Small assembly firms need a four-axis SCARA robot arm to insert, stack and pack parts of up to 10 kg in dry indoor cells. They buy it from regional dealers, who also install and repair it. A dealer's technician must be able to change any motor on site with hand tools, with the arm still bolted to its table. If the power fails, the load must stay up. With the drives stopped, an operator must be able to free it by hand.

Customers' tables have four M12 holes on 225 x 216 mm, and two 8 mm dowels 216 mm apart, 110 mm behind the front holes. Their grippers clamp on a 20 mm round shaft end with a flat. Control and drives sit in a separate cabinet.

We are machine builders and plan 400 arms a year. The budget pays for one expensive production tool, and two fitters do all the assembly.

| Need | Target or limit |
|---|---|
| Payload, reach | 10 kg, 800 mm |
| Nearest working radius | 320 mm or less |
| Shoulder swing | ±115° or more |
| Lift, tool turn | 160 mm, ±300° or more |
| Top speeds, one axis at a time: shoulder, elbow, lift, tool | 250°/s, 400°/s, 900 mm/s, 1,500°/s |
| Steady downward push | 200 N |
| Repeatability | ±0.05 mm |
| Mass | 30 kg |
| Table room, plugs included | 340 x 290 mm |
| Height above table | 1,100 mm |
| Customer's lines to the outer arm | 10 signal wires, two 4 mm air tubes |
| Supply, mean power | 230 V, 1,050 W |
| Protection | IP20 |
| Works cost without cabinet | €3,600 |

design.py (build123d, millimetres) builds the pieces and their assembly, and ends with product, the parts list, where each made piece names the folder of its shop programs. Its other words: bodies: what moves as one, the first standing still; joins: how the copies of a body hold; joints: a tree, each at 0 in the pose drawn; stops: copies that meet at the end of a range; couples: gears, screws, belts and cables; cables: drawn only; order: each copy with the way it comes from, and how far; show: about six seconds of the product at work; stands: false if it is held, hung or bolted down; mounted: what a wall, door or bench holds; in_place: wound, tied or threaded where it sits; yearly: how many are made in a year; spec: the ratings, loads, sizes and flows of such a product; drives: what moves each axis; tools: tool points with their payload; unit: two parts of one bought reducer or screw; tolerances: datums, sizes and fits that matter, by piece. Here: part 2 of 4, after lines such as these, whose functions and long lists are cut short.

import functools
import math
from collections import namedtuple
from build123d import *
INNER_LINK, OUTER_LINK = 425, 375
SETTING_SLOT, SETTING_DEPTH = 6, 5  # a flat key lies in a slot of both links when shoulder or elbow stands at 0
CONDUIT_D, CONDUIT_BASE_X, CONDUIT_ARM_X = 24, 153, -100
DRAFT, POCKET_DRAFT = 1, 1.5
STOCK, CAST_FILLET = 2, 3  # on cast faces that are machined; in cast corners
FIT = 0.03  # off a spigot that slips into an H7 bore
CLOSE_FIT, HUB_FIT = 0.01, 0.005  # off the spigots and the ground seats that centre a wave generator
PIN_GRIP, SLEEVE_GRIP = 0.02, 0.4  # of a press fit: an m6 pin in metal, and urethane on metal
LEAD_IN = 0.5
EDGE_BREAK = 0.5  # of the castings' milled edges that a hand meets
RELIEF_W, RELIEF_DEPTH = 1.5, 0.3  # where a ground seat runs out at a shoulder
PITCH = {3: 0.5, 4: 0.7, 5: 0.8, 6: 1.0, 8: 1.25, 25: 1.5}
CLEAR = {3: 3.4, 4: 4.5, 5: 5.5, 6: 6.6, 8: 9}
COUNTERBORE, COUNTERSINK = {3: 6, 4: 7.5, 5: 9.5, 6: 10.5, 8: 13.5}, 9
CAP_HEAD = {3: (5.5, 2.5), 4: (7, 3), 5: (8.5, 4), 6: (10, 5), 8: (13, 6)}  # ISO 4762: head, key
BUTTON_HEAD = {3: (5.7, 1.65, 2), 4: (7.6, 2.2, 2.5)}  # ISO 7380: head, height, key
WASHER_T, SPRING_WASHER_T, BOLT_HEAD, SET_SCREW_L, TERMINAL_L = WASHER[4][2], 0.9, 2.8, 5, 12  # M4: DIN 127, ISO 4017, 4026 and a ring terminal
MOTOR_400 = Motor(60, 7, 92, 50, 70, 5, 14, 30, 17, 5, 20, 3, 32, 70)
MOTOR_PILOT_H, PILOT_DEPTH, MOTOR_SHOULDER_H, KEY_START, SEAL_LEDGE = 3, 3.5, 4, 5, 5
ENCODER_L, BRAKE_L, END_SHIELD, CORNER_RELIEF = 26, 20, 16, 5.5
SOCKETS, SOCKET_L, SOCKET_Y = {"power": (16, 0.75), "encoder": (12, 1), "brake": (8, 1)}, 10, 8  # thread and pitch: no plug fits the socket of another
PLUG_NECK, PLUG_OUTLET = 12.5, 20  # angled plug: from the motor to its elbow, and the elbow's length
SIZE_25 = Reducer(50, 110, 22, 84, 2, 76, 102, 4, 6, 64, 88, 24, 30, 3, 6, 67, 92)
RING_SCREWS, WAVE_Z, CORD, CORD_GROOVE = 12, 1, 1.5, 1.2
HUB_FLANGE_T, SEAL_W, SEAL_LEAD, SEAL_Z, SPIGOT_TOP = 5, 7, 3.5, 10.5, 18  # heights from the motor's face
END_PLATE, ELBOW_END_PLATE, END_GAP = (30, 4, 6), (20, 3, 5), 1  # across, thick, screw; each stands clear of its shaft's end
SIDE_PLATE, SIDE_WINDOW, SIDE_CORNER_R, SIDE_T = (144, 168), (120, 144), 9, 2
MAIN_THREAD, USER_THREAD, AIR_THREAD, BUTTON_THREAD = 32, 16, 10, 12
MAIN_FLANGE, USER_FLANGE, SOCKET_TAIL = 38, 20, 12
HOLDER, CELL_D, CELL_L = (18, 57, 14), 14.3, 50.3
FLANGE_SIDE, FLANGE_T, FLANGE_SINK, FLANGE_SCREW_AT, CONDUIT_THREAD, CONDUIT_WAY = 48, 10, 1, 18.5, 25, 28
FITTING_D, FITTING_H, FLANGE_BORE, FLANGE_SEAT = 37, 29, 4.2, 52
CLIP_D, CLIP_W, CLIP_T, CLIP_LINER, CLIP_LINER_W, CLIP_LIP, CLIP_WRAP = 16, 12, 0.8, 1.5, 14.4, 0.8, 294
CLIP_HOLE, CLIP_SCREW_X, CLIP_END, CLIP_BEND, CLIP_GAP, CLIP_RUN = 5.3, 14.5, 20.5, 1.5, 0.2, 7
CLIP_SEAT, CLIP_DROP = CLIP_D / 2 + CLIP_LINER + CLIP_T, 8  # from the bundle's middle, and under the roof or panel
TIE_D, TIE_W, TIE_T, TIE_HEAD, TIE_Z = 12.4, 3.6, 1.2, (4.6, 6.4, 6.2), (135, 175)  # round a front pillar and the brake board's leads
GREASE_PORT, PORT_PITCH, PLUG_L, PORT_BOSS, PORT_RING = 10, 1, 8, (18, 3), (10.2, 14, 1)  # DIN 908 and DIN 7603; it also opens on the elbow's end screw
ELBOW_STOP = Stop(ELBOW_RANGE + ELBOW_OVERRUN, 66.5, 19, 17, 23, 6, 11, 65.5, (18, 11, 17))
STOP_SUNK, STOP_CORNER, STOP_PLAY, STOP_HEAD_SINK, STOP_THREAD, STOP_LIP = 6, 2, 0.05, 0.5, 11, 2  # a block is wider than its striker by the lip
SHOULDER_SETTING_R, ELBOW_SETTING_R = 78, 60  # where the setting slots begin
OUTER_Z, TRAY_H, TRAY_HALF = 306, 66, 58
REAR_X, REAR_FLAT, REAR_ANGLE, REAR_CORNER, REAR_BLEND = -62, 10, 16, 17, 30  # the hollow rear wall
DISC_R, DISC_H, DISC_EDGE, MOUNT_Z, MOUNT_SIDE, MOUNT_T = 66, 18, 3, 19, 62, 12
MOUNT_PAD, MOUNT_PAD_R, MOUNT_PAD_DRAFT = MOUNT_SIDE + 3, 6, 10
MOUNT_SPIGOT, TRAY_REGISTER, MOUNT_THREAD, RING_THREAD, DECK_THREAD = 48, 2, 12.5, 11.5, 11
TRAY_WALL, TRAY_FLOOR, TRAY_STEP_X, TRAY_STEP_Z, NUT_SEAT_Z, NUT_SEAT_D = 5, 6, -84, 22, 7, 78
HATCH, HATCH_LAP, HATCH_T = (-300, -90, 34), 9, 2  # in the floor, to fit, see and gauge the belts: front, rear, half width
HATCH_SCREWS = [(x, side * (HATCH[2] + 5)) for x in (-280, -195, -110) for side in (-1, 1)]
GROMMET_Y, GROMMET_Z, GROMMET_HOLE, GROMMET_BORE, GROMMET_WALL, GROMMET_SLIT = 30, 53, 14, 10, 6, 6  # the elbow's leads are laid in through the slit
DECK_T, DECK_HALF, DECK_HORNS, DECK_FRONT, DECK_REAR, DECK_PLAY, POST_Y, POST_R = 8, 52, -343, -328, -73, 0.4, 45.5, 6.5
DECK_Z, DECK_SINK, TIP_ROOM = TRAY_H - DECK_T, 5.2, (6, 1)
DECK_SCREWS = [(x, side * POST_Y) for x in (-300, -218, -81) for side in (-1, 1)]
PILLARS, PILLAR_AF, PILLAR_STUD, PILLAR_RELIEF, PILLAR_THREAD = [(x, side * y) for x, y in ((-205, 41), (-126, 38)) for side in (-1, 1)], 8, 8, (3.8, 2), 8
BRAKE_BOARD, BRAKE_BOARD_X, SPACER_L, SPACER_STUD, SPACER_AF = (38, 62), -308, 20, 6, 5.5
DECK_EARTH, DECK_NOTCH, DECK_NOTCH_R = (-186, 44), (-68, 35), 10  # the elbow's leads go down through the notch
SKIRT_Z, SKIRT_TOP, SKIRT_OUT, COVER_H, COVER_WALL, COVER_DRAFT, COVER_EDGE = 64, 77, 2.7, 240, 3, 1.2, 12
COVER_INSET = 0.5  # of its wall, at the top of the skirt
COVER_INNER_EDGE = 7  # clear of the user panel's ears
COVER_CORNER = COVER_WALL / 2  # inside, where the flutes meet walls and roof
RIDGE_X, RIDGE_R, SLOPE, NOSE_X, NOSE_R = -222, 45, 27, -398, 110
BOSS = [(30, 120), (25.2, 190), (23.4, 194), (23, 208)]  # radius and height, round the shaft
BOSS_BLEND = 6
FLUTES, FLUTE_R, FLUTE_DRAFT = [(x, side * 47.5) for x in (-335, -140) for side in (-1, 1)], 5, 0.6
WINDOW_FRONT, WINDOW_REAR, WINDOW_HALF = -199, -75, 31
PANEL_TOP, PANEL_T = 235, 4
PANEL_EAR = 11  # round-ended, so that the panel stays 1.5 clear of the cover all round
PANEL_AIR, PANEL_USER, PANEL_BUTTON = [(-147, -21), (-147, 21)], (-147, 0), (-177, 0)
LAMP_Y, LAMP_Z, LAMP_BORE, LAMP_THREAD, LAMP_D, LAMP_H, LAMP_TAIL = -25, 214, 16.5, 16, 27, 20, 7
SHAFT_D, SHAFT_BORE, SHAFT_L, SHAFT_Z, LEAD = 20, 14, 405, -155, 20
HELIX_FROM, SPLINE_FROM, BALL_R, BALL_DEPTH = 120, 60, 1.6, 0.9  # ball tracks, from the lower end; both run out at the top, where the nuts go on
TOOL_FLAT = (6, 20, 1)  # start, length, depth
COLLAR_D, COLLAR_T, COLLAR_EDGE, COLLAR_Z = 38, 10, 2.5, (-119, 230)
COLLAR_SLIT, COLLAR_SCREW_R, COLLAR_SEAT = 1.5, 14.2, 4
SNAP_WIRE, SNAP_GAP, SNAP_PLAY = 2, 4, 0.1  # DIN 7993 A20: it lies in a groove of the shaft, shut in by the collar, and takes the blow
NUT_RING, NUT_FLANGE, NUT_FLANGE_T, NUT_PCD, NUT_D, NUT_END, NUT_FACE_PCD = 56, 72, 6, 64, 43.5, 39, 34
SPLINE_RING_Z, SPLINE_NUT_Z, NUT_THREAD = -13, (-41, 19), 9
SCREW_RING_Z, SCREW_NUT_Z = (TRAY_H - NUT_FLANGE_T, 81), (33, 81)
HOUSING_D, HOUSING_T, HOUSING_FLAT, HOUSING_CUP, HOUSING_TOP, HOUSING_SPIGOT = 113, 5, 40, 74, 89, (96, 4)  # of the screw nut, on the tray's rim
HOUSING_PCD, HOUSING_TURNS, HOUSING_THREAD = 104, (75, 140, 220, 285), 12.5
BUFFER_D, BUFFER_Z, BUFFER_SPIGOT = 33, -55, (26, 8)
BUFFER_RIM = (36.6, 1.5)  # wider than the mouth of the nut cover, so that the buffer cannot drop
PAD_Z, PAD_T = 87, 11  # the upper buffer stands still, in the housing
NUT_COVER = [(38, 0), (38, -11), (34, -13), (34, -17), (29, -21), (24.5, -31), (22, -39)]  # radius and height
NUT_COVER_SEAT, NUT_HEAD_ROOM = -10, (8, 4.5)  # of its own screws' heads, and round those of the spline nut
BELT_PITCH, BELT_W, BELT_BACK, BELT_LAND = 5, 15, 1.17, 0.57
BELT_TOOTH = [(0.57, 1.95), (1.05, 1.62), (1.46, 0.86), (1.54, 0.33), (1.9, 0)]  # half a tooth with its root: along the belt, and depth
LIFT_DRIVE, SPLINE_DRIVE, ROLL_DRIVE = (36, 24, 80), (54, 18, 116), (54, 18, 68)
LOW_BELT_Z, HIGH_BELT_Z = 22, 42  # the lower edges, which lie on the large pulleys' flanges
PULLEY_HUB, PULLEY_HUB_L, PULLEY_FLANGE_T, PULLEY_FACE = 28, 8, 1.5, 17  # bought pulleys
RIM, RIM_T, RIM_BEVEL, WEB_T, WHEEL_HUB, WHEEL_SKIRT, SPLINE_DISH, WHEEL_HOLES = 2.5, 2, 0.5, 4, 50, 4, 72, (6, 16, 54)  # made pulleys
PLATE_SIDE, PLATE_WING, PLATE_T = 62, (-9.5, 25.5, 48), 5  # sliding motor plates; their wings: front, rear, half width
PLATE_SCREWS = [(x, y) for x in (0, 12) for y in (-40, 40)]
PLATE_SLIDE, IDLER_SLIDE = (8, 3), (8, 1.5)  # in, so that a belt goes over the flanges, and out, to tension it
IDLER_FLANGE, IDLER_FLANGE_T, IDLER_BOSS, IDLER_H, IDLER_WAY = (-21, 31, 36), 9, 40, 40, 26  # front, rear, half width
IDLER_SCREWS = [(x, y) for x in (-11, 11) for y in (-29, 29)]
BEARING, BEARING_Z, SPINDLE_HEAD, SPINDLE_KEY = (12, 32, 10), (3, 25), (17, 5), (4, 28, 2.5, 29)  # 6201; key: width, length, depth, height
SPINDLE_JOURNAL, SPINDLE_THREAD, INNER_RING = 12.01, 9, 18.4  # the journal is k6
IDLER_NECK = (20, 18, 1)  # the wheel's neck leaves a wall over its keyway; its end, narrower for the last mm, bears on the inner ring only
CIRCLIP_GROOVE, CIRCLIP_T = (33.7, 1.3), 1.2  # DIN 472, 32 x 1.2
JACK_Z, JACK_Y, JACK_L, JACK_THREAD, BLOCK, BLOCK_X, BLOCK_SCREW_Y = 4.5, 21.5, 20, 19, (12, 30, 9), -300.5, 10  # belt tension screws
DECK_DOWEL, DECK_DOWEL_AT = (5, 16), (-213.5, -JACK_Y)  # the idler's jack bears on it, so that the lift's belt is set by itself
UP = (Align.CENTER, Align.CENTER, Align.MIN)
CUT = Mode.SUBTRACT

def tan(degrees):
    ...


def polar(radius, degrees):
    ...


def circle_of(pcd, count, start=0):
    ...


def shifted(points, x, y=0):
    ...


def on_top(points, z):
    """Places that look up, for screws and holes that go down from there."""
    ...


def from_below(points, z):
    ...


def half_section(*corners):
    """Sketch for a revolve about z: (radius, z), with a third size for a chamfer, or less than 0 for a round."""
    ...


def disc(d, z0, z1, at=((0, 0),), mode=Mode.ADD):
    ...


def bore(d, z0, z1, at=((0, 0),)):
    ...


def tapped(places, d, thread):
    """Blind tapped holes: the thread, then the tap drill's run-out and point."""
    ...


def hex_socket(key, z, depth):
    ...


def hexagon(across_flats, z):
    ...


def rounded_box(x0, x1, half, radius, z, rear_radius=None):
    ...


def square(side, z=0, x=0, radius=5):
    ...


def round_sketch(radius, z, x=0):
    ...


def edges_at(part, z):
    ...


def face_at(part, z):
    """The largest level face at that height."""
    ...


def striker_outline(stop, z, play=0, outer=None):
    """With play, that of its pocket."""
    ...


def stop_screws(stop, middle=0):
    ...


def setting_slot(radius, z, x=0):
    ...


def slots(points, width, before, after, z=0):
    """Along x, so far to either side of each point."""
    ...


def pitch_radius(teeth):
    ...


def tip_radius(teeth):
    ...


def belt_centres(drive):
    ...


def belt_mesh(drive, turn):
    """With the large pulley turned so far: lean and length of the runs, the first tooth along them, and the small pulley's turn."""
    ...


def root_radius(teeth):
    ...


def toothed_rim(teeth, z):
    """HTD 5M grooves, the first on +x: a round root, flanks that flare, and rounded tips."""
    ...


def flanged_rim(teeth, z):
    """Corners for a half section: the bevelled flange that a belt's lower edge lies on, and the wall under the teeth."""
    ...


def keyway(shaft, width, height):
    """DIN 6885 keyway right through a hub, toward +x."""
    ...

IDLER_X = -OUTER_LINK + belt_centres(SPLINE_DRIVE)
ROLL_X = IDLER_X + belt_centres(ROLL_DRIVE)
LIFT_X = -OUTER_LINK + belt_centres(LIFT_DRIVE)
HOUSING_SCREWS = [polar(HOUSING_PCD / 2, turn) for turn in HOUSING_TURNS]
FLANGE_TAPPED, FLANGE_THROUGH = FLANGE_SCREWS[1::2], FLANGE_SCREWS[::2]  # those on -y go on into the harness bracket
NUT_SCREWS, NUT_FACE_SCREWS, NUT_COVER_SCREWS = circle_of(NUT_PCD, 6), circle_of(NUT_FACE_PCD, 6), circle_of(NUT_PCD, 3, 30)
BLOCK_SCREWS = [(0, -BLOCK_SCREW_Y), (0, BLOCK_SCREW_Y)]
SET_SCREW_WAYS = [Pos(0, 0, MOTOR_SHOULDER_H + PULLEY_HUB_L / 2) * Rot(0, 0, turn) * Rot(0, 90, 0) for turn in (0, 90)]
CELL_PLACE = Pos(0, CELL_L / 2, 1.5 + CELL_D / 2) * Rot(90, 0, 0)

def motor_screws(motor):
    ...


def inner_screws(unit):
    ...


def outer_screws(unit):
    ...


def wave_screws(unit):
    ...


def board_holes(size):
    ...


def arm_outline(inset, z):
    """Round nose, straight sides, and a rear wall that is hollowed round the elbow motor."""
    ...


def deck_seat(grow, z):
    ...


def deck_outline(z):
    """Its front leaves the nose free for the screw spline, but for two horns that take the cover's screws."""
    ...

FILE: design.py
@functools.cache
def tray_casting():
    """With stock on the underside, the rim and the seats; it parts under the floor."""
    top, inset = TRAY_H + STOCK, TRAY_WALL + TRAY_H * tan(DRAFT)
    with BuildPart() as room:
        extrude(arm_outline(inset, top), amount=TRAY_FLOOR - top, taper=POCKET_DRAFT)
        fillet(edges_at(room, TRAY_FLOOR), CAST_FILLET)
        extrude(rounded_box(TRAY_STEP_X - 1, 0, TRAY_HALF, 1, TRAY_FLOOR - 1), amount=TRAY_STEP_Z + 1 - TRAY_FLOOR, taper=5, mode=CUT)
        extrude(round_sketch(NUT_SEAT_D / 2 + 1, TRAY_FLOOR, -OUTER_LINK), amount=NUT_SEAT_Z + STOCK - TRAY_FLOOR, taper=15, mode=CUT)
        deck_posts = [(Pos(x, y) * Rot(0, 0, math.copysign(90, y)), DECK_Z) for x, y in DECK_SCREWS]
        housing_posts = [(Pos(x - OUTER_LINK, y) * Rot(0, 0, turn), TRAY_H) for (x, y), turn in zip(HOUSING_SCREWS, HOUSING_TURNS)]
        for place, height in deck_posts + housing_posts:  # each runs out into its wall
            spread = POST_R + (height + STOCK) * tan(POCKET_DRAFT)
            extrude(rounded_box(-spread, 3 * spread, spread, spread - 0.5, 0).moved(place), amount=height + STOCK, taper=POCKET_DRAFT, mode=CUT)
        extrude(rounded_box(*HATCH, 10, -STOCK), amount=TRAY_FLOOR + STOCK, taper=-3)
    with BuildPart() as seat:
        extrude(round_sketch(DISC_R, -STOCK), amount=DISC_H + STOCK, taper=DRAFT)
        extrude(rounded_box(TRAY_STEP_X, 0, TRAY_HALF - 1, 1, -STOCK), amount=DISC_H + STOCK, taper=DRAFT)
        fillet([e for e in seat.edges() if e.bounding_box().size.Z > DISC_H and -DISC_R < e.center().X < -10], 25)
        fillet(edges_at(seat, DISC_H), DISC_EDGE)
        extrude(square(MOUNT_PAD, DISC_H, radius=MOUNT_PAD_R), amount=MOUNT_Z + STOCK - DISC_H, taper=MOUNT_PAD_DRAFT)
    with BuildPart() as casting:
        extrude(arm_outline(0, -STOCK), amount=top + STOCK, taper=DRAFT)
        add(seat.part)
        add(room.part, mode=CUT)
    return casting.part


def on_rear_wall(y, z, inset):
    """On a slanted part of the outer arm's rear wall, looking out of it."""
    x = REAR_X - inset / math.cos(math.radians(REAR_ANGLE)) + (abs(y) - REAR_FLAT) * tan(REAR_ANGLE)
    return Pos(x, y, z) * Rot(0, 0, -math.copysign(REAR_ANGLE, y)) * Rot(0, 90, 0)


GROMMET_AT = on_rear_wall(GROMMET_Y, GROMMET_Z, (GROMMET_Z + STOCK) * tan(DRAFT))


def elbow_striker_pocket():
    return striker_outline(ELBOW_STOP, 0, STOP_PLAY).moved(Rot(0, 0, 180))


def make_tray():
    nose = [(-OUTER_LINK, 0)]
    with BuildPart() as tray:
        add(tray_casting())
        split(bisect_by=Plane.XY)
        split(bisect_by=Plane.XY.offset(TRAY_H), keep=Keep.BOTTOM)
        chamfer([e for z in (0, TRAY_H) for e in face_at(tray, z).outer_wire().edges()], EDGE_BREAK)
        extrude(deck_seat(DECK_PLAY, DECK_Z), amount=DECK_T, mode=CUT)
        tapped(on_top(DECK_SCREWS, DECK_Z), 5, DECK_THREAD)
        bore(3, 0, TRAY_FLOOR, HATCH_SCREWS)
        # elbow: pad and bore for the mount, pilot for the outer ring
        with Locations((0, 0, MOUNT_Z)):
            Box(MOUNT_SIDE + 6, MOUNT_SIDE + 6, STOCK, align=UP, mode=CUT)
        chamfer(face_at(tray, MOUNT_Z).edges(), EDGE_BREAK)
        revolve(half_section((0, 0), (SIZE_25.outer / 2 + LEAD_IN, 0), (SIZE_25.outer / 2, LEAD_IN), (SIZE_25.outer / 2, TRAY_REGISTER), (MOUNT_SPIGOT / 2, TRAY_REGISTER),
                             (MOUNT_SPIGOT / 2, MOUNT_Z - LEAD_IN), (MOUNT_SPIGOT / 2 + LEAD_IN, MOUNT_Z), (0, MOUNT_Z)), Axis.Z, mode=CUT)
        tapped(on_top(motor_screws(MOTOR_400), MOUNT_Z), 5, MOUNT_THREAD)
        tapped(from_below(outer_screws(SIZE_25), TRAY_REGISTER), 4, RING_THREAD)
        extrude(elbow_striker_pocket(), amount=STOP_SUNK, mode=CUT)
        tapped(from_below(stop_screws(ELBOW_STOP, 180), STOP_SUNK), ELBOW_STOP.screw, STOP_THREAD)
        extrude(setting_slot(ELBOW_SETTING_R, 0), amount=SETTING_DEPTH, mode=CUT)
        with Locations(GROMMET_AT):
            Cylinder(GROMMET_HOLE / 2, 3 * GROMMET_WALL, mode=CUT)
            Box(TRAY_H, GROMMET_SLIT, 3 * GROMMET_WALL, align=(Align.MAX, Align.CENTER, Align.CENTER), mode=CUT)
        # nose: the way for the screw spline, which centres the screw nut's housing; seat and bore of the spline nut
        bore(HOUSING_SPIGOT[0], NUT_SEAT_Z, TRAY_H, nose)
        tapped(on_top(shifted(HOUSING_SCREWS, -OUTER_LINK), TRAY_H), 4, HOUSING_THREAD)
        bore(NUT_RING, 0, NUT_SEAT_Z, nose)
        chamfer([e for e in edges_at(tray, NUT_SEAT_Z) if e.geom_type == GeomType.CIRCLE and abs(e.radius - NUT_RING / 2) < 0.01], LEAD_IN)
        bore(CLEAR[4], 0, NUT_SEAT_Z, shifted(NUT_SCREWS, -OUTER_LINK))
        bore(3, 0, NUT_SEAT_Z, shifted(NUT_COVER_SCREWS, -OUTER_LINK))
    return tray.part


def make_belt_cover():
    front, rear, half = HATCH
    with BuildPart() as cover:
        extrude(rounded_box(front - HATCH_LAP, rear + HATCH_LAP, half + HATCH_LAP, 10, 0), amount=HATCH_T)
        bore(CLEAR[3], 0, HATCH_T, HATCH_SCREWS)
    return cover.part


def make_screw_nut_housing():
    """The screw nut's flange is drawn up against its underside; heights as in the tray."""
    spigot, low, flange, cup, room = (HOUSING_SPIGOT[0] - FIT) / 2, TRAY_H - HOUSING_SPIGOT[1], TRAY_H + HOUSING_T, HOUSING_CUP / 2, NUT_FLANGE / 2 + 1
    ring, shelf, way, pad = NUT_RING / 2, SCREW_NUT_Z[1] + 1, SHAFT_D / 2 + 1, (BUFFER_D - SLEEVE_GRIP) / 2
    with BuildPart() as housing:
        revolve(half_section((room, low), (spigot, low, 1), (spigot, TRAY_H), (HOUSING_D / 2, TRAY_H), (HOUSING_D / 2, flange, LEAD_IN), (cup, flange, -2), (cup, HOUSING_TOP, LEAD_IN),
                             (pad, HOUSING_TOP, LEAD_IN), (pad, PAD_Z), (way, PAD_Z), (way, shelf), (ring, shelf), (ring, TRAY_H, LEAD_IN), (room, TRAY_H)), Axis.Z)
        split(bisect_by=Plane.YZ.offset(HOUSING_FLAT), keep=Keep.BOTTOM)
        bore(CLEAR[4], TRAY_H, HOUSING_TOP, NUT_SCREWS + HOUSING_SCREWS)
    return housing.part


DECK_M4 = [*shifted(PLATE_SCREWS, LIFT_X), *shifted(PLATE_SCREWS, ROLL_X), *shifted(IDLER_SCREWS, IDLER_X), *shifted(BLOCK_SCREWS, BLOCK_X), *FLUTES, DECK_EARTH]
DECK_M3 = shifted(board_holes(BRAKE_BOARD), BRAKE_BOARD_X)
DECK_TIP_ROOM = [*shifted(motor_screws(MOTOR_400), LIFT_X), *shifted(motor_screws(MOTOR_400), ROLL_X)]  # under the motors' screws
DECK_WAYS = [(LIFT_X, 45, PLATE_SLIDE), (IDLER_X, 22, IDLER_SLIDE), (ROLL_X, 35, PLATE_SLIDE)]  # the pulleys pass through, with room to slide


def make_deck():
    with BuildPart() as deck:
        extrude(deck_outline(0), amount=DECK_T)
        for x, width, slide in DECK_WAYS:
            extrude(slots([(x, 0)], width, *slide), amount=DECK_T, mode=CUT)
        with Locations(*on_top(DECK_SCREWS, DECK_T)):
            CounterBoreHole(CLEAR[5] / 2, COUNTERBORE[5] / 2, DECK_SINK)
        bore(DECK_DOWEL[0] - PIN_GRIP, 0, DECK_T, [DECK_DOWEL_AT])
        extrude(slots(DECK_TIP_ROOM, TIP_ROOM[0], *PLATE_SLIDE, DECK_T), amount=-TIP_ROOM[1], mode=CUT)
        bore(5, 0, DECK_T, PILLARS)
        bore(4, 0, DECK_T, DECK_M4)
        bore(3, 0, DECK_T, DECK_M3)
    return deck.part


def make_motor_plate():
    front, rear, half = PLATE_WING
    with BuildPart() as plate:
        with BuildSketch() as blank:
            Rectangle(PLATE_SIDE, PLATE_SIDE)
            with Locations((front, 0)):
                Rectangle(rear - front, 2 * half, align=(Align.MIN, Align.CENTER))
            fillet(blank.vertices(), 2.5)
            Circle(MOTOR_400.pilot / 2 + 0.2, mode=CUT)
            with Locations(*PLATE_SCREWS[:2]):
                add(slots([(0, 0)], CLEAR[4], PLATE_SLIDE[1], PLATE_SCREWS[2][0] + PLATE_SLIDE[0]), mode=CUT)
        extrude(amount=PLATE_T)
        bore(5, 0, PLATE_T, motor_screws(MOTOR_400))
    return plate.part


def idler_slots():
    return slots(IDLER_SCREWS, CLEAR[4], *IDLER_SLIDE[::-1])


JACK_HOLES = [Pos(IDLER_FLANGE[1], JACK_Y, JACK_Z) * Rot(0, 90, 0), Pos(IDLER_FLANGE[0], -JACK_Y, JACK_Z) * Rot(0, -90, 0)]
CIRCLIP_Z = BEARING_Z[1] + BEARING[2] + 0.2


def make_idler_bracket():
    seat, groove = BEARING[1] / 2, CIRCLIP_GROOVE[0] / 2
    with BuildPart() as bracket:
        extrude(rounded_box(*IDLER_FLANGE, 5, 0), amount=IDLER_FLANGE_T)
        disc(IDLER_BOSS, IDLER_FLANGE_T, IDLER_H)
        revolve(half_section((0, 0), (IDLER_WAY / 2, 0), (IDLER_WAY / 2, BEARING_Z[0]), (seat, BEARING_Z[0]), (seat, CIRCLIP_Z), (groove, CIRCLIP_Z), (groove, CIRCLIP_Z + CIRCLIP_GROOVE[1]),
                             (seat, CIRCLIP_Z + CIRCLIP_GROOVE[1]), (seat, IDLER_H - LEAD_IN), (seat + LEAD_IN, IDLER_H), (0, IDLER_H)), Axis.Z, mode=CUT)
        extrude(idler_slots(), amount=IDLER_FLANGE_T, mode=CUT)
        tapped(JACK_HOLES, 4, JACK_THREAD)
    return bracket.part


PINION_W = PULLEY_FACE + 2 * PULLEY_FLANGE_T
PINION_Z = HIGH_BELT_Z - RIM_T - 1 - PINION_W  # its upper flange lies half a mm over the belt
SPINDLE_Z = (PINION_Z + END_GAP, TRAY_H + BEARING_Z[1] + BEARING[2])  # its end, and the head's underside


def make_idler_spindle(stock=0):
    seat, journal, head, (end, top) = (BEARING[0] - FIT) / 2, SPINDLE_JOURNAL / 2 + stock, SPINDLE_HEAD[0] / 2, SPINDLE_Z
    (width, length, depth, height), relief = SPINDLE_KEY, BEARING[0] / 2 - RELIEF_DEPTH
    with BuildPart() as spindle:
        revolve(half_section((0, end), (seat, end, LEAD_IN), (seat, TRAY_H), (journal, TRAY_H + 2), (journal, top - RELIEF_W), (relief, top - RELIEF_W), (relief, top), (head, top),
                             (head, top + SPINDLE_HEAD[1], LEAD_IN), (0, top + SPINDLE_HEAD[1])), Axis.Z)
        with BuildSketch(Plane.YZ.offset(BEARING[0] / 2 - depth)):
            with Locations((0, height + length / 2)):
                SlotOverall(length, width, rotation=90)
        extrude(amount=depth, mode=CUT)
        tapped(from_below([(0, 0)], end), END_PLATE[2], SPINDLE_THREAD)
    return spindle.part


def bearing_spacer(inside, outside):
    length = BEARING_Z[1] - BEARING_Z[0] - BEARING[2]
    with BuildPart() as spacer:
        revolve(half_section((inside / 2, 0), (outside / 2, 0, 0.3), (outside / 2, length, 0.3), (inside / 2, length)), Axis.Z)
    return spacer.part


def make_inner_spacer():
    return bearing_spacer(BEARING[0] + 0.2, SPINDLE_HEAD[0])


def make_outer_spacer():
    return bearing_spacer(BEARING[1] - 5, BEARING[1] - 0.2)


def make_idler_wheel():
    """Large wheel of the first roll stage; it stands on the pinion of the second. Heights as in the tray."""
    spindle, boss, (neck, end, step), low, top = BEARING[0] / 2, SPINDLE_HEAD[0] / 2 + 3, IDLER_NECK, PINION_Z + PINION_W, TRAY_H + BEARING_Z[0]
    with BuildPart() as wheel:
        revolve(half_section((spindle, low), (boss, low), (boss, HIGH_BELT_Z - RIM_T), *flanged_rim(ROLL_DRIVE[0], HIGH_BELT_Z), (neck / 2, HIGH_BELT_Z + BELT_W, -1),
                             (neck / 2, top - step), (end / 2, top - step), (end / 2, top), (spindle, top, LEAD_IN)), Axis.Z)
        extrude(toothed_rim(ROLL_DRIVE[0], HIGH_BELT_Z), amount=BELT_W)
        bore(WHEEL_HOLES[1], low, top, circle_of(WHEEL_HOLES[2], WHEEL_HOLES[0]))
        keyway(BEARING[0], SPINDLE_KEY[0], (low, top))
    return wheel.part


def make_spline_pulley():
    """On top of the spline nut; heights as in the tray."""
    seat, hub, dish, hole = SPLINE_NUT_Z[1], WHEEL_HUB / 2, SPLINE_DISH / 2, SHAFT_D / 2 + 2
    with BuildPart() as pulley:
        revolve(half_section((NUT_D / 2, seat - WHEEL_SKIRT, LEAD_IN), (hub, seat - WHEEL_SKIRT), (hub, LOW_BELT_Z - RIM_T), *flanged_rim(SPLINE_DRIVE[0], LOW_BELT_Z),
                             (dish, LOW_BELT_Z + BELT_W, LEAD_IN), (dish, seat + WEB_T, -1), (hole, seat + WEB_T), (hole, seat), (NUT_D / 2, seat)), Axis.Z)
        extrude(toothed_rim(SPLINE_DRIVE[0], LOW_BELT_Z), amount=BELT_W)
        bore(CLEAR[4], seat, seat + WEB_T, NUT_FACE_SCREWS)
    return pulley.part


def make_screw_pulley():
    """A cup round the lower end of the screw nut; heights as in the tray."""
    seat, hub, hole = SCREW_NUT_Z[0], WHEEL_HUB / 2, SHAFT_D / 2 + 2
    with BuildPart() as pulley:
        revolve(half_section((hole, seat - WEB_T), (hub, seat - WEB_T, LEAD_IN), (hub, HIGH_BELT_Z - RIM_T), *flanged_rim(LIFT_DRIVE[0], HIGH_BELT_Z),
                             (NUT_D / 2, HIGH_BELT_Z + BELT_W, LEAD_IN), (NUT_D / 2, seat), (hole, seat)), Axis.Z)
        extrude(toothed_rim(LIFT_DRIVE[0], HIGH_BELT_Z), amount=BELT_W)
        bore(CLEAR[4], seat - WEB_T, seat, NUT_FACE_SCREWS)
    return pulley.part


def make_tension_block():
    with BuildPart() as block:
        extrude(rounded_box(-BLOCK[0] / 2, BLOCK[0] / 2, BLOCK[1] / 2, 2, 0), amount=BLOCK[2])
        bore(CLEAR[4], 0, BLOCK[2], BLOCK_SCREWS)
        with Locations(Pos(0, 0, JACK_Z) * Rot(0, 90, 0)):
            Cylinder(2, BLOCK[0], mode=CUT)
    return block.part


COLLAR_SCREW = Pos(COLLAR_SCREW_R, COLLAR_SEAT, COLLAR_T / 2) * Rot(-90, 0, 0)


def collar_notch():
    """Room for the screw's head, open toward the rim."""
    with BuildSketch(Plane(COLLAR_SCREW)) as notch:
        SlotCenterPoint((COLLAR_T / 2, 0), (0, 0), COUNTERBORE[4])
    return notch.sketch


def make_stop_collar():
    """It strikes with its underside; the recess on top closes round the snap ring."""
    shaft, recess, floor = SHAFT_D / 2, (SHAFT_D + SNAP_WIRE) / 2 + SNAP_PLAY, COLLAR_T - SNAP_WIRE
    with BuildPart() as collar:
        revolve(half_section((shaft, 0, 0.3), (COLLAR_D / 2, 0, -COLLAR_EDGE), (COLLAR_D / 2, COLLAR_T, -COLLAR_EDGE), (recess, COLLAR_T, 0.3), (recess, floor), (shaft, floor)), Axis.Z)
        Box(COLLAR_D, COLLAR_SLIT, COLLAR_T, align=(Align.MIN, Align.CENTER, Align.MIN), mode=CUT)
        extrude(collar_notch(), amount=COLLAR_D, mode=CUT)
        with Locations(COLLAR_SCREW):
            bore(CLEAR[4], -COLLAR_SEAT, 0)
            bore(4, -COLLAR_D, -COLLAR_SEAT)
    return collar.part


def make_nut_cover():
    ring, nut, sleeve, bottom = NUT_RING / 2 + 0.3, NUT_END / 2 + 1, BUFFER_D / 2 + 1, NUT_COVER[-1][1]
    with BuildPart() as cover:
        revolve(half_section((ring, 0, LEAD_IN), *NUT_COVER[:-1], (*NUT_COVER[-1], -1.5), (sleeve, bottom), (sleeve, bottom + 3),
                             (nut, bottom + 3), (nut, SPLINE_RING_Z - 1), (ring, SPLINE_RING_Z - 1)), Axis.Z)
        with PolarLocations(0, len(NUT_SCREWS)):
            add(extrude(slots(NUT_SCREWS[:1], NUT_HEAD_ROOM[0], NUT_HEAD_ROOM[0], 0), amount=-NUT_HEAD_ROOM[1], mode=Mode.PRIVATE), mode=CUT)
        bore(CLEAR[3], NUT_COVER_SEAT, 0, NUT_COVER_SCREWS)
        bore(COUNTERBORE[3], bottom, NUT_COVER_SEAT, NUT_COVER_SCREWS)
    return cover.part


def make_lower_buffer():
    length, grip = SPLINE_NUT_Z[0] + BUFFER_SPIGOT[1] - BUFFER_Z, (BUFFER_SPIGOT[0] - SLEEVE_GRIP) / 2
    with BuildPart() as buffer:
        revolve(half_section((SHAFT_D / 2 + 1, 0), (BUFFER_D / 2, 0, -1.5), (BUFFER_D / 2, length - BUFFER_RIM[1]), (BUFFER_RIM[0] / 2, length - BUFFER_RIM[1]), (BUFFER_RIM[0] / 2, length),
                             (grip, length, LEAD_IN), (grip, length - BUFFER_SPIGOT[1]), (SHAFT_D / 2 + 1, length - BUFFER_SPIGOT[1])), Axis.Z)
    return buffer.part


def make_upper_pad():
    with BuildPart() as pad:
        disc(BUFFER_D, 0, PAD_T)
        bore(SHAFT_D + 3, 0, PAD_T)
    return pad.part


PILLAR_L = PANEL_TOP - PANEL_T - TRAY_H


def make_pillar():
    relief, width = PILLAR_RELIEF[0] / 2, PILLAR_RELIEF[1]
    with BuildPart() as pillar:
        extrude(hexagon(PILLAR_AF, 0), amount=PILLAR_L)
        revolve(half_section((0, 0), (relief, 0), (relief, -width), (2.5, -width), (2.5, -PILLAR_STUD, 0.6), (0, -PILLAR_STUD)), Axis.Z)  # M5, with its relief
        tapped(on_top([(0, 0)], PILLAR_L), 4, PILLAR_THREAD)
    return pillar.part


def make_user_panel():
    with BuildPart() as panel:
        with BuildSketch() as blank:
            with Locations(((PILLARS[0][0] - PANEL_EAR / 2 + WINDOW_REAR + 1.5) / 2, 0)):
                Rectangle(WINDOW_REAR + 1.5 - PILLARS[0][0] + PANEL_EAR / 2, 2 * WINDOW_HALF + 4)
            for x, y in PILLARS[1::2]:  # ears for the pillars
                with Locations((x, 0)):
                    SlotCenterToCenter(2 * y, PANEL_EAR, rotation=90)
            fillet([v for v in blank.vertices() if abs(v.Y) < WINDOW_HALF + 3], 3)
        extrude(amount=PANEL_T)
        with Locations(*on_top(PILLARS, PANEL_T)):
            CounterSinkHole(CLEAR[4] / 2, COUNTERSINK / 2, counter_sink_angle=90)
        bore(CONDUIT_WAY, 0, PANEL_T, [(CONDUIT_ARM_X, 0)])
        bore(4, 0, PANEL_T, shifted(FLANGE_TAPPED, CONDUIT_ARM_X))
        bore(CLEAR[4], 0, PANEL_T, shifted(FLANGE_THROUGH, CONDUIT_ARM_X))
        bore(AIR_THREAD + 0.3, 0, PANEL_T, PANEL_AIR)
        bore(USER_THREAD + 0.2, 0, PANEL_T, [PANEL_USER])
        bore(BUTTON_THREAD + 0.2, 0, PANEL_T, [PANEL_BUTTON])
    return panel.part


# ---- Cover
def cover_roof(inset):
    """Side view: flat top, round ridge, the slope, and a nose that falls away."""
    top, ridge = COVER_H - inset, RIDGE_X + inset * tan(SLOPE / 2)
    normal = Vector(-math.sin(math.radians(SLOPE)), math.cos(math.radians(SLOPE)))
    nose = Vector(NOSE_X, COVER_H - (RIDGE_X - NOSE_X) * tan(SLOPE)) - normal * inset
    with BuildSketch(Plane.XZ) as side:
        with BuildLine():
            slope = Polyline((0, 0), (0, top), (ridge, top), nose)
            fall = JernArc(nose, slope % 1, NOSE_R - inset, 35)
            Polyline(fall @ 1, ((fall @ 1).X, 0), (0, 0))
        make_face()
        fillet(side.vertices().sort_by_distance((ridge, top, 0))[0], RIDGE_R - inset)
    return side.sketch


def cover_hood(inset, z, edge):
    with BuildPart() as hood:
        extrude(arm_outline(COVER_INSET + inset + (z - SKIRT_TOP) * tan(COVER_DRAFT), z), amount=COVER_H + 1 - z, taper=COVER_DRAFT)
        extrude(cover_roof(inset), amount=2 * TRAY_HALF, both=True, mode=Mode.INTERSECT)
        roof = [e for e in hood.edges() if e.bounding_box().min.Z > SKIRT_TOP + 20]
        fillet([e for e in roof if not (e.geom_type == GeomType.LINE and e.bounding_box().size.Y > TRAY_HALF)], edge)
        revolve(half_section((0, BOSS[0][1]), *[(r - 0.9 * inset, h) for r, h in BOSS], (0, BOSS[-1][1])).moved(Pos(-OUTER_LINK, 0)), Axis((-OUTER_LINK, 0, 0), (0, 0, 1)))
        fillet(hood.edges(Select.NEW), BOSS_BLEND + inset)
    return hood.part


def flutes(radius, z):
    with BuildSketch(Plane.XY.offset(z)) as sketch:
        with Locations(*[(x, y + math.copysign(10, y)) for x, y in FLUTES]):
            SlotCenterToCenter(20, 2 * radius, rotation=90)
    return sketch.sketch


@functools.cache
def cover_skin():
    with BuildPart() as skirt:
        extrude(arm_outline(-SKIRT_OUT, SKIRT_Z), amount=SKIRT_TOP - SKIRT_Z, taper=POCKET_DRAFT)
        fillet(edges_at(skirt, SKIRT_TOP), 2.5)
    with BuildPart() as skin:
        add(cover_hood(0, SKIRT_TOP, COVER_EDGE))
        extrude(flutes(FLUTE_R, SKIRT_TOP), amount=COVER_H, taper=-FLUTE_DRAFT, mode=CUT)
        add(skirt.part)
    return skin.part


@functools.cache
def cover_room():
    """All that the mould's core forms: the inside, the window and the screw holes."""
    ledge = SKIRT_TOP - COVER_WALL
    with BuildPart() as room:
        add(cover_hood(COVER_WALL, ledge, COVER_INNER_EDGE))
        extrude(flutes(FLUTE_R + COVER_WALL, ledge), amount=COVER_H, taper=-FLUTE_DRAFT, mode=CUT)
        fillet([e for e in room.edges(Select.NEW) if e.bounding_box().max.Z > SKIRT_TOP], COVER_CORNER)
        extrude(arm_outline(COVER_WALL - SKIRT_OUT, SKIRT_Z), amount=ledge - SKIRT_Z, taper=POCKET_DRAFT)
        with Locations(*on_top(FLUTES, TRAY_H)):  # feet that stand on the deck
            Cone(4.2, 4.4, ledge - TRAY_H, align=UP, mode=CUT)
        disc(CLEAR[4], TRAY_H - 1, SKIRT_TOP, FLUTES)
        extrude(rounded_box(WINDOW_FRONT - 0.5, WINDOW_REAR + 0.5, WINDOW_HALF + 0.5, 5, COVER_H - 2 * COVER_WALL), amount=2 * COVER_WALL, taper=4)
    return room.part


def lamp_place():
    return on_rear_wall(LAMP_Y, LAMP_Z, COVER_INSET + (LAMP_Z - SKIRT_TOP) * tan(COVER_DRAFT)) * Rot(0, -COVER_DRAFT, 0)


def make_cover():
    with BuildPart() as cover:
        add(cover_skin())
        add(cover_room(), mode=CUT)
        with Locations(lamp_place()):
            Cylinder(LAMP_BORE / 2, 4 * COVER_WALL, mode=CUT)
    return cover.part

# ---- Bought: servo motors
def motor_section(motor, z):
    """Square frame, relieved at the corners for the flange screws."""
    with BuildSketch(Plane.XY.offset(z)) as section:
        Rectangle(motor.side, motor.side)
        with Locations(*[(x + math.copysign(CORNER_RELIEF, x), y + math.copysign(CORNER_RELIEF, y)) for x, y in motor_screws(motor)]):
            RectangleRounded(4 * CORNER_RELIEF, 4 * CORNER_RELIEF, CORNER_RELIEF - 1, mode=CUT)
        chamfer([v for v in section.vertices() if max(abs(v.X), abs(v.Y)) > motor.side / 2 - 0.01], 3)
    return section.sketch


def motor_sockets(motor, brake=0):
    """Power, encoder and brake socket: places on the +x side, looking out."""
    spots = {"power": (motor.side, -SOCKET_Y, -motor.socket), "encoder": (MOTOR_400.side, SOCKET_Y, -motor.length - brake - ENCODER_L / 2), "brake": (motor.side, SOCKET_Y, -motor.length - BRAKE_L / 2)}
    return {name: Pos(across / 2, y, z) * Rot(0, 90, 0) for name, (across, y, z) in spots.items()}


def socket(kind, motor, brake=0):
    with Locations(motor_sockets(motor, brake)[kind]):
        disc(SOCKETS[kind][0], 0, SOCKET_L)


def motor_stator(motor):
    with BuildPart() as stator:
        extrude(rounded_box(-motor.side / 2, motor.side / 2, motor.side / 2, 4, 0), amount=-motor.flange)
        extrude(motor_section(motor, -motor.flange), amount=motor.flange - motor.length)
        disc(motor.pilot - CLOSE_FIT, 0, MOTOR_PILOT_H)
        chamfer(edges_at(stator, MOTOR_PILOT_H), LEAD_IN)
        bore(CLEAR[motor.screw], -motor.flange, 0, motor_screws(motor))
        bore(motor.shoulder + 0.1, -motor.length, MOTOR_PILOT_H)
        bore(motor.rotor + 1, END_SHIELD - motor.length - 0.05, 0.05 - END_SHIELD)
        socket("power", motor)
    return stator.part


def motor_rotor(motor, brake=0):
    shaft, shoulder, tail = (motor.shaft - HUB_FIT) / 2, motor.shoulder / 2, -motor.length - brake - ENCODER_L / 2
    with BuildPart() as rotor:
        revolve(half_section((0, motor.shaft_l), (shaft, motor.shaft_l, LEAD_IN), (shaft, MOTOR_SHOULDER_H), (shoulder, MOTOR_SHOULDER_H), (shoulder, -END_SHIELD), (motor.rotor / 2, -END_SHIELD),
                             (motor.rotor / 2, END_SHIELD - motor.length), (shoulder, END_SHIELD - motor.length), (shoulder, 2 - motor.length), (4.5, 2 - motor.length), (4.5, tail), (0, tail)), Axis.Z)
        with BuildSketch(Plane.YZ.offset(motor.shaft / 2 - motor.key_t)):
            with Locations((0, KEY_START + motor.key_l / 2)):
                SlotOverall(motor.key_l, motor.key, rotation=90)
        extrude(amount=motor.key_t, mode=CUT)
        tapped([Pos(0, 0, motor.shaft_l)], motor.screw, 2.5 * motor.screw)
    return rotor.part


def motor_encoder(motor, brake=0):
    top = -motor.length - brake
    with BuildPart() as encoder:
        extrude(motor_section(MOTOR_400, top), amount=-ENCODER_L)
        chamfer(edges_at(encoder, top - ENCODER_L), 1)
        bore(9.2, top - ENCODER_L / 2 - 1, top)
        socket("encoder", motor, brake)
    return encoder.part


def motor_brake(motor):
    with BuildPart() as brake:
        extrude(motor_section(motor, -motor.length), amount=-BRAKE_L)
        bore(9.2, -motor.length - BRAKE_L, 0)
        socket("brake", motor)
    return brake.part


def angled_plug(kind):
    """z = 0 on the motor's side; the cable leaves along +x."""
    neck = SOCKETS[kind][0] / 2
    ring, top = neck + 1.5, PLUG_NECK + 2 * neck
    with BuildPart() as plug:
        revolve(half_section((neck, 2), (ring, 2, LEAD_IN), (ring, SOCKET_L + 1, LEAD_IN), (neck, SOCKET_L + 1), (neck, top, -neck / 2), (0, top), (0, SOCKET_L), (neck, SOCKET_L)), Axis.Z)
        with Locations(Pos(0, 0, PLUG_NECK + neck) * Rot(0, 90, 0)):
            Cone(neck - 0.5, 2 * neck / 3, PLUG_OUTLET, align=UP)
    return plug.part


def flanged_pulley(teeth, shaft, key, z, hub_l=0):
    """Keyed; its hub, if it has one, begins at z."""
    hub, wall = z + hub_l, root_radius(teeth) - 0.5
    flange, face = math.ceil(2 * tip_radius(teeth) + 4.5) / 2, hub + PULLEY_FLANGE_T
    end, collar = face + PULLEY_FACE + PULLEY_FLANGE_T, [(PULLEY_HUB / 2, z), (PULLEY_HUB / 2, hub)] if hub_l else []
    with BuildPart() as pulley:
        revolve(half_section((shaft / 2, z, LEAD_IN), *collar, (flange, hub), (flange, face), (wall, face), (wall, face + PULLEY_FACE), (flange, face + PULLEY_FACE), (flange, end), (shaft / 2, end)), Axis.Z)
        extrude(toothed_rim(teeth, face), amount=PULLEY_FACE)
        keyway(shaft, key, (z, end))
    return pulley.part


def motor_pulley(teeth):
    """With two set screws in its hub; z = 0 at the motor's face."""
    with BuildPart() as pulley:
        add(flanged_pulley(teeth, MOTOR_400.shaft, MOTOR_400.key, MOTOR_SHOULDER_H, PULLEY_HUB_L))
        with Locations(*SET_SCREW_WAYS):
            disc(4, 0, PULLEY_HUB, mode=CUT)
    return pulley.part


# ---- Bought: strain wave units, each with its crossed roller bearing
def race(unit, gap):
    """The rollers' track between circular spline and outer ring."""
    middle, depth = (unit.step + unit.height - 4) / 2, unit.height / 9
    return [(unit.pilot / 2 + gap, middle - depth), (unit.pilot / 2 + depth + gap, middle), (unit.pilot / 2 + gap, middle + depth)]


def cord_groove(inside):
    return inside / 2 - 0.2, inside / 2 + CORD + 0.4


def circular_spline(unit):
    teeth, pilot, top, (near, far) = unit.pitch_d / 2 + 0.05, (unit.pilot - CLOSE_FIT) / 2, unit.height - 4, cord_groove(unit.inner_ring)
    with BuildPart() as spline:
        revolve(half_section((teeth, 0), (near, 0), (near, CORD_GROOVE), (far, CORD_GROOVE), (far, 0), (pilot, 0, 0.3), *race(unit, -CLOSE_FIT / 2), (pilot, top),
                             (teeth + 1, top), (teeth + 1, unit.wave_w + 2), (teeth, unit.wave_w + 2)), Axis.Z)
        tapped(from_below(inner_screws(unit), 0), unit.screw, unit.thread)
    return spline.part


def bearing_ring(unit):
    inside, outside, top = unit.pilot / 2 + 0.05, (unit.outer - CLOSE_FIT) / 2, unit.height - 3
    with BuildPart() as ring:
        revolve(half_section((inside, unit.step), (outside, unit.step, 0.3), (outside, top), (inside, top), *race(unit, 0.05)[::-1]), Axis.Z)
        bore(CLEAR[unit.screw], 0, top, outer_screws(unit))
    return ring.part


def flexspline(unit):
    """Hat shaped: the toothed sleeve, its diaphragm and the flange."""
    teeth, outside, top, (near, far) = unit.pitch_d / 2, (unit.outer - CLOSE_FIT) / 2, unit.height, cord_groove(unit.outer_ring)
    with BuildPart() as hat:
        revolve(half_section((teeth - 0.6, WAVE_Z), (teeth, WAVE_Z), (teeth, top - 3), (outside, top - 3), (outside, top, 0.3), (far, top), (far, top - CORD_GROOVE), (near, top - CORD_GROOVE),
                             (near, top), (unit.recess / 2, top), (unit.recess / 2, top - 2.4), (teeth - 0.6, top - 2.4)), Axis.Z)
        bore(CLEAR[unit.screw], top - 3, top, outer_screws(unit))
    return hat.part


def wave_generator(unit):
    with BuildPart() as wave:
        revolve(half_section((unit.bore / 2, WAVE_Z, 0.3), (unit.pitch_d / 2 - 0.65, WAVE_Z, 0.3), (unit.pitch_d / 2 - 0.65, WAVE_Z + unit.wave_w, 0.3), (unit.bore / 2, WAVE_Z + unit.wave_w, 0.3)), Axis.Z)
        bore(CLEAR[unit.wave_screw], 0, unit.height, wave_screws(unit))
    return wave.part


# ---- Bought: ball screw spline, its ends machined to order
SNAP_RING_Z = (COLLAR_Z[0] + SNAP_WIRE / 2, COLLAR_Z[1] + COLLAR_T - SNAP_WIRE / 2)


def make_shaft():
    radius, track = SHAFT_D / 2 - 0.005, SHAFT_D / 2 + BALL_R - BALL_DEPTH
    start, length, depth = TOOL_FLAT
    with BuildPart() as turn:
        with BuildLine():
            helix = Helix(LEAD, LEAD, track)
        with BuildSketch(Plane.XZ):
            with Locations((track, 0)):
                Circle(BALL_R)
        sweep(path=helix, is_frenet=True)
    with BuildPart() as shaft:
        revolve(half_section((SHAFT_BORE / 2, 0, LEAD_IN), (radius, 0, LEAD_IN), (radius, SHAFT_L, LEAD_IN), (SHAFT_BORE / 2, SHAFT_L, LEAD_IN)), Axis.Z)
        for z in range(HELIX_FROM, SHAFT_L, LEAD):
            with Locations(Pos(0, 0, z) * Rot(0, 0, 90)):
                add(turn.part, mode=CUT)
        with BuildSketch(Plane.XY.offset(SPLINE_FROM)):
            with PolarLocations(track + 0.3, 4, 45):
                Circle(BALL_R)
        extrude(amount=SHAFT_L, mode=CUT)
        with Locations((0, -SHAFT_D / 2, start)):
            Box(SHAFT_D, 2 * depth, length, align=UP, mode=CUT)
        with Locations(*[(0, 0, z - SHAFT_Z) for z in SNAP_RING_Z]):
            Torus(SHAFT_D / 2 + SNAP_PLAY, SNAP_WIRE / 2 + SNAP_PLAY, mode=CUT)
    return shaft.part


def ball_rows(z0, z1, gap):
    """The two ball rows of a nut's support bearing."""
    radius = NUT_D / 2 + gap
    return [corner for z in (z0 + 6, z1 - 6) for corner in ((radius, z - 2.5), (radius + 2.5, z), (radius, z + 2.5))]


def support_ring(z0, z1, seat):
    """Its flange, with six tapped holes, is at one end, from seat upward."""
    inside, outside, flange, top = NUT_D / 2 + 0.05, (NUT_RING - FIT) / 2, NUT_FLANGE / 2, seat + NUT_FLANGE_T
    below, above = [(outside, z0, LEAD_IN), (outside, seat)] * (z0 < seat), [(outside, top), (outside, z1, LEAD_IN)] * (z1 > top)
    with BuildPart() as ring:
        revolve(half_section((inside, z0), *below, (flange, seat), (flange, top), *above, (inside, z1), *ball_rows(z0, z1, 0.05)[::-1]), Axis.Z)
        bore(4, seat, top, NUT_SCREWS)
    return ring.part


SPLINE_RING_TOP = NUT_SEAT_Z + NUT_FLANGE_T


def make_spline_nut():
    (bottom, top), inside, outside, (spigot, length) = SPLINE_NUT_Z, SHAFT_D / 2 + 0.03, (NUT_D - FIT) / 2, BUFFER_SPIGOT
    with BuildPart() as nut:
        revolve(half_section((inside, bottom), (spigot / 2, bottom, LEAD_IN), (spigot / 2, bottom + length), (NUT_END / 2, bottom + length, LEAD_IN), (NUT_END / 2, SPLINE_RING_Z), (outside, SPLINE_RING_Z),
                             *ball_rows(SPLINE_RING_Z, SPLINE_RING_TOP, -FIT / 2), (outside, top, LEAD_IN), (inside, top)), Axis.Z)
        tapped(on_top(NUT_FACE_SCREWS, top), 4, NUT_THREAD)
    return nut.part


def make_screw_nut():
    (bottom, top), inside, outside = SCREW_NUT_Z, SHAFT_D / 2 + 0.03, (NUT_D - FIT) / 2
    with BuildPart() as nut:
        revolve(half_section((inside, bottom), (outside, bottom, LEAD_IN), *ball_rows(*SCREW_RING_Z, -FIT / 2), (outside, top), (inside, top)), Axis.Z)
        tapped(from_below(NUT_FACE_SCREWS, bottom), 4, NUT_THREAD)
    return nut.part


def toothed_belt(drive, turn):
    """Round its two pulleys: the large one at the origin, the small one on +x."""
    large, small, centres = pitch_radius(drive[0]), pitch_radius(drive[1]), belt_centres(drive)
    lean, _, first, _ = belt_mesh(drive, turn)
    angle = 90 - math.degrees(lean)

    def loop(grow):
        (ax, ay), (bx, by) = polar(large + grow, angle), polar(small + grow, angle)
        with BuildLine(mode=Mode.PRIVATE) as line:
            Line((ax, ay), (centres + bx, by))
            ThreePointArc((centres + bx, by), (centres + small + grow, 0), (centres + bx, -by))
            Line((centres + bx, -by), (ax, -ay))
            ThreePointArc((ax, -ay), (-large - grow, 0), (ax, ay))
        return line.edges()

    teeth, along = [], first
    for edge in loop(0):
        while along < edge.length - 1e-6:
            heading = edge % (along / edge.length)
            teeth.append(Location(edge @ (along / edge.length), (0, 0, math.degrees(math.atan2(heading.Y, heading.X)))))
            along += BELT_PITCH
        along -= edge.length
    flank = [(u, -BELT_LAND - depth) for u, depth in BELT_TOOTH] + [(BELT_TOOTH[-1][0], 0)]
    with BuildPart() as belt:
        with BuildSketch():
            make_face(loop(BELT_BACK))
            make_face(loop(-BELT_LAND), mode=CUT)
            with Locations(*teeth):
                Polygon(*flank, *[(-u, v) for u, v in flank[::-1]], align=None)
        extrude(amount=BELT_W, dir=(0, 0, 1))
    return belt.part


# ---- Bought: sockets, fittings and the battery. z = 0 on the panel's front.
def turned(*corners):
    with BuildPart() as part:
        revolve(half_section(*corners), Axis.Z)
    return part.part


def panel_socket(thread, flange, height, tail, pins, flange_z=0):
    """Round socket with a keyed insert. With its flange behind the panel, it is put in from there and its nut is in front."""
    mouth = thread / 2 - 2
    with BuildPart() as shell:
        revolve(half_section((0, -tail), (thread / 2, -tail, LEAD_IN), (thread / 2, flange_z), (flange / 2, flange_z), (flange / 2, flange_z + 4, LEAD_IN), (thread / 2, flange_z + 4), (thread / 2, height, LEAD_IN),
                             (mouth, height), (mouth, 1), (mouth - 1.8, 1), (mouth - 1.8, height - 1), (0, height - 1)), Axis.Z)
        bore(thread / 18, 1, height, circle_of(1.4 * (mouth - 1.8), pins - pins // 4) + circle_of(0.55 * (mouth - 1.8), pins // 4))
        with Locations((0, mouth - 1, 1)):
            Box(1.2, 2.4, height - 2, align=UP)
    return shell.part


def rear_socket(thread, flange, pins):
    return panel_socket(thread, flange, 14, SIDE_T + SOCKET_TAIL, pins, -SIDE_T - 4)


def make_air_union():
    with BuildPart() as union:
        revolve(half_section((2, -20), (4.5, -20), (4.5, -18.5), (3.5, -18.5), (3.5, -17), (AIR_THREAD / 2, -17, LEAD_IN), (AIR_THREAD / 2, 0), (5.5, 0), (5.5, 8, 1), (3.5, 8), (3.5, 9), (4.5, 9), (4.5, 10), (2, 10)), Axis.Z)
        extrude(hexagon(14, 0), amount=4)
        bore(4, 0, 4)
    return union.part


def make_release_button():
    with BuildPart() as button:
        revolve(half_section((0, -18), (5, -18), (5, -12), (BUTTON_THREAD / 2, -12), (BUTTON_THREAD / 2, 0), (8.5, 0), (8.5, 11, 2), (4.5, 11), (4.5, 16, -1), (0, 16)), Axis.Z)
        with Locations((-2.5, 0, -20.5), (2.5, 0, -20.5)):
            Box(0.5, 2.2, 5)
    return button.part


def make_lamp():
    return turned((0, -LAMP_TAIL), (LAMP_THREAD / 2, -LAMP_TAIL, LEAD_IN), (LAMP_THREAD / 2, 0), (LAMP_D / 2 - 3, 0), (LAMP_D / 2, 1), (LAMP_D / 2, LAMP_H, -11), (0, LAMP_H))


def make_conduit_fitting():
    """Swivels in its M25 x 1.5 stub."""
    with BuildPart() as fitting:
        revolve(half_section((10, -FLANGE_T, 1), (CONDUIT_THREAD / 2, -FLANGE_T, LEAD_IN), (CONDUIT_THREAD / 2, 0), (16, 0), (16, 7), (FITTING_D / 2, 7, 1), (FITTING_D / 2, FITTING_H, 3),
                             (CONDUIT_D / 2 + 0.2, FITTING_H), (CONDUIT_D / 2 + 0.2, FITTING_H - 14), (10, FITTING_H - 14)), Axis.Z)
        extrude(hexagon(34, 0), amount=6)
        bore(20, 0, 6)
    return fitting.part


def make_grommet():
    inside, hole, lip = GROMMET_BORE / 2, GROMMET_HOLE / 2, GROMMET_HOLE / 2 + 1.5
    return turned((inside, 2.3, -0.8), (lip, 2.3, -0.8), (lip, 0.3), (hole, 0.3), (hole, -GROMMET_WALL), (lip, -GROMMET_WALL), (lip, -GROMMET_WALL - 2, -0.8), (inside, -GROMMET_WALL - 2, -0.8))


def make_clip_band():
    """Drawn closed: its lower leg lies on z = 0, the bundle runs along y, and the screw is on +x."""
    loop, bend, upper = CLIP_SEAT - CLIP_T / 2, CLIP_BEND + CLIP_T / 2, 1.5 * CLIP_T + CLIP_GAP
    fall = math.degrees(math.asin((CLIP_SEAT - upper - bend) / (loop + bend)))
    knee = polar(loop + bend, fall)[0]
    with BuildPart() as band:
        with BuildLine(Plane.XZ) as path:
            Line((CLIP_END, CLIP_T / 2), (0, CLIP_T / 2))
            CenterArc((0, CLIP_SEAT), loop, -90, -270 - fall)
            CenterArc((knee, upper + bend), bend, 180 - fall, 90 + fall)
            Line((knee, upper), (CLIP_END, upper))
        with BuildSketch(Plane((CLIP_END, 0, CLIP_T / 2), x_dir=(0, 1, 0), z_dir=(-1, 0, 0))):
            Rectangle(CLIP_W, CLIP_T)
        sweep(path=path.line)
        bore(CLIP_HOLE, 0, upper + CLIP_T, [(CLIP_SCREW_X, 0)])
        fillet(band.edges().filter_by(Axis.Z).group_by(Axis.X)[-1], 0.4 * CLIP_W)
    return band.part


def make_clip_liner():
    """A channel that grips the band's edges; the screw presses its lips flat on the seat."""
    with BuildPart() as liner:
        with BuildSketch(Plane.YZ) as channel:
            with Locations((0, (CLIP_T + CLIP_LINER - CLIP_LIP) / 2)):
                Rectangle(CLIP_LINER_W, CLIP_T + CLIP_LINER + CLIP_LIP)
            with Locations((0, CLIP_T / 2)):
                Rectangle(CLIP_W + 0.1, CLIP_T + 0.1, mode=CUT)
            Rectangle(CLIP_W - 4, CLIP_LIP, align=(Align.CENTER, Align.MAX), mode=CUT)
        extrude(amount=CLIP_RUN)
        revolve(channel.sketch, Axis((0, 0, CLIP_SEAT), (0, 1, 0)), CLIP_WRAP)
        split(bisect_by=Plane.XY)
    return liner.part


def make_cable_tie():
    """Drawn closed, its tail cut flush; the head is on +x."""
    with BuildPart() as tie:
        disc(TIE_D + 2 * TIE_T, -TIE_W / 2, TIE_W / 2)
        with Locations(((TIE_D + TIE_HEAD[0]) / 2, 0)):
            Box(*TIE_HEAD)
        bore(TIE_D, -TIE_W, TIE_W)
    return tie.part


def make_board_spacer():
    undercut, down = 1.5 * PITCH[3], (Align.CENTER, Align.CENTER, Align.MAX)
    with BuildPart() as spacer:
        Cylinder(0.59 * SPACER_AF, SPACER_L, align=UP)
        chamfer(spacer.edges().filter_by(GeomType.CIRCLE), 0.08 * SPACER_AF)
        extrude(hexagon(SPACER_AF, 0).moved(Rot(0, 0, 30)), amount=SPACER_L, mode=Mode.INTERSECT)
        bore(3, SPACER_L - SPACER_STUD, SPACER_L)
        Cylinder(1.5 - 0.65 * PITCH[3], undercut, align=down)
        disc(3, -SPACER_STUD, -undercut)
        chamfer(edges_at(spacer, -SPACER_STUD), 0.6 * PITCH[3])
    return spacer.part


def make_battery_holder():
    with BuildPart() as holder:
        Box(*HOLDER, align=UP)
        with Locations(CELL_PLACE):
            Cylinder(CELL_D / 2 + 0.05, CELL_L, align=UP, mode=CUT)
        with Locations((0, 0, CELL_PLACE.position.Z)):
            Box(CELL_D - 0.8, CELL_L, HOLDER[2], align=UP, mode=CUT)
    return holder.part


def make_cell():  # AA
    return turned((0, 0), (CELL_D / 2, 0, 0.4), (CELL_D / 2, CELL_L - 1.2, 0.4), (2.55, CELL_L - 1.2), (2.55, CELL_L), (0, CELL_L))


def make_ring_terminal():
    with BuildPart() as terminal:
        with BuildSketch():
            Circle(4.25)
            Rectangle(8, 3.4, align=(Align.MIN, Align.CENTER))
            Circle(2.15, mode=CUT)
        extrude(amount=WASHER_T)
        with BuildSketch(Plane.YZ.offset(7)):
            with Locations((0, 2)):
                Circle(2)
                Circle(1.2, mode=CUT)
        extrude(amount=TERMINAL_L - 7)
    return terminal.part


# ---- Standard parts
def shank(d, length):
    return (0, -length), (d / 2, -length, 0.12 * d), (d / 2, 0)


@functools.cache
def cap_screw(d, length):  # ISO 4762
    head, key = CAP_HEAD[d]
    with BuildPart() as screw:
        revolve(half_section(*shank(d, length), (head / 2, 0), (head / 2, d, 0.09 * d), (0, d)), Axis.Z)
        hex_socket(key, d, 0.55 * d)
    return screw.part


@functools.cache
def button_screw(d, length):  # ISO 7380
    head, height, key = BUTTON_HEAD[d]
    with BuildPart() as screw:
        with BuildSketch(Plane.XZ):
            with BuildLine():
                rim = Polyline((0.4 * d, height), (0, height), (0, -length), (0.38 * d, -length), (d / 2, 0.12 * d - length), (d / 2, 0), (head / 2, 0), (head / 2, 0.15 * height))
                RadiusArc(rim @ 1, rim @ 0, -0.6 * head)
            make_face()
        revolve(axis=Axis.Z)
        hex_socket(key, height, 0.6 * height)
    return screw.part


def countersunk_screw(length):  # ISO 10642 M4
    with BuildPart() as screw:
        revolve(half_section((0, -length), (2, -length, 0.4), (2, -2.48), (4.48, 0), (0, 0)), Axis.Z)
        hex_socket(2.5, 0, 1.7)
    return screw.part


def hexagon_bolt(length):  # ISO 4017 M4
    with BuildPart() as bolt:
        revolve(half_section(*shank(4, length), (0, 0)), Axis.Z)
        extrude(hexagon(7, 0), amount=BOLT_HEAD)
    return bolt.part


def set_screw():  # ISO 4026 M4 x 5
    with BuildPart() as screw:
        revolve(half_section(*shank(4, SET_SCREW_L), (0, 0)), Axis.Z)
        hex_socket(2, 0, 1.95)
    return screw.part


def make_grease_plug():  # DIN 908 M10 x 1
    with BuildPart() as plug:
        revolve(half_section((0, -PLUG_L), (GREASE_PORT / 2, -PLUG_L, 0.7), (GREASE_PORT / 2, -1.5), (4.2, -1.5), (4.2, 0), (7, 0), (7, 3, LEAD_IN), (0, 3)), Axis.Z)
        hex_socket(5, 3, 5)
    return plug.part


def make_spring_washer():  # DIN 127 B M4, pressed flat
    with BuildPart() as washer:
        add(tube(4.6, 7.6, SPRING_WASHER_T))
        with Locations(Pos(3.8, 0, SPRING_WASHER_T / 2) * Rot(30, 0, 0)):
            Box(3.8, 0.3, 4 * SPRING_WASHER_T, mode=CUT)
    return washer.part


@functools.cache
def nut(d, across_flats, height):
    with BuildPart() as part:
        extrude(hexagon(across_flats, 0), amount=height)
        bore(d, 0, height)
    return part.part


@functools.cache
def tube(inside, outside, height):
    with BuildPart() as part:
        disc(outside, 0, height)
        bore(inside, 0, height)
    return part.part


@functools.cache
def dowel(d, length):  # ISO 2338
    return turned((0, 0), (d / 2, 0, 0.1 * d), (d / 2, length, 0.1 * d), (0, length))


@functools.cache
def parallel_key(width, length):  # DIN 6885 A
    with BuildPart() as key:
        with BuildSketch():
            SlotOverall(length, width)
        extrude(amount=width)
        chamfer(edges_at(key, 0) + edges_at(key, width), 0.3)
    return key.part


def o_ring(inside, cord):
    with BuildPart() as ring:
        Torus((inside + cord) / 2, cord / 2)
    return ring.part


def shaft_seal(shaft, outside):  # DIN 3760 A; the open side, toward the grease, is up
    r, room = shaft / 2, (outside - shaft) / 2
    case = [(0.93, 0), (1, 0.1), (1, 0.9), (0.93, 1), (0.76, 1), (0.72, 0.95), (0.72, 0.28)]
    lip = [(0.3, 0.28), (0.25, 0.42), (0.38, 0.6), (0.38, 0.88), (0.3, 0.95), (0.23, 0.95), (0, 0.72), (0.2, 0.28), (0.22, 0)]
    return turned(*[(r + a * room, b * SEAL_W) for a, b in case], *[(r + a * SEAL_W, b * SEAL_W) for a, b in lip])
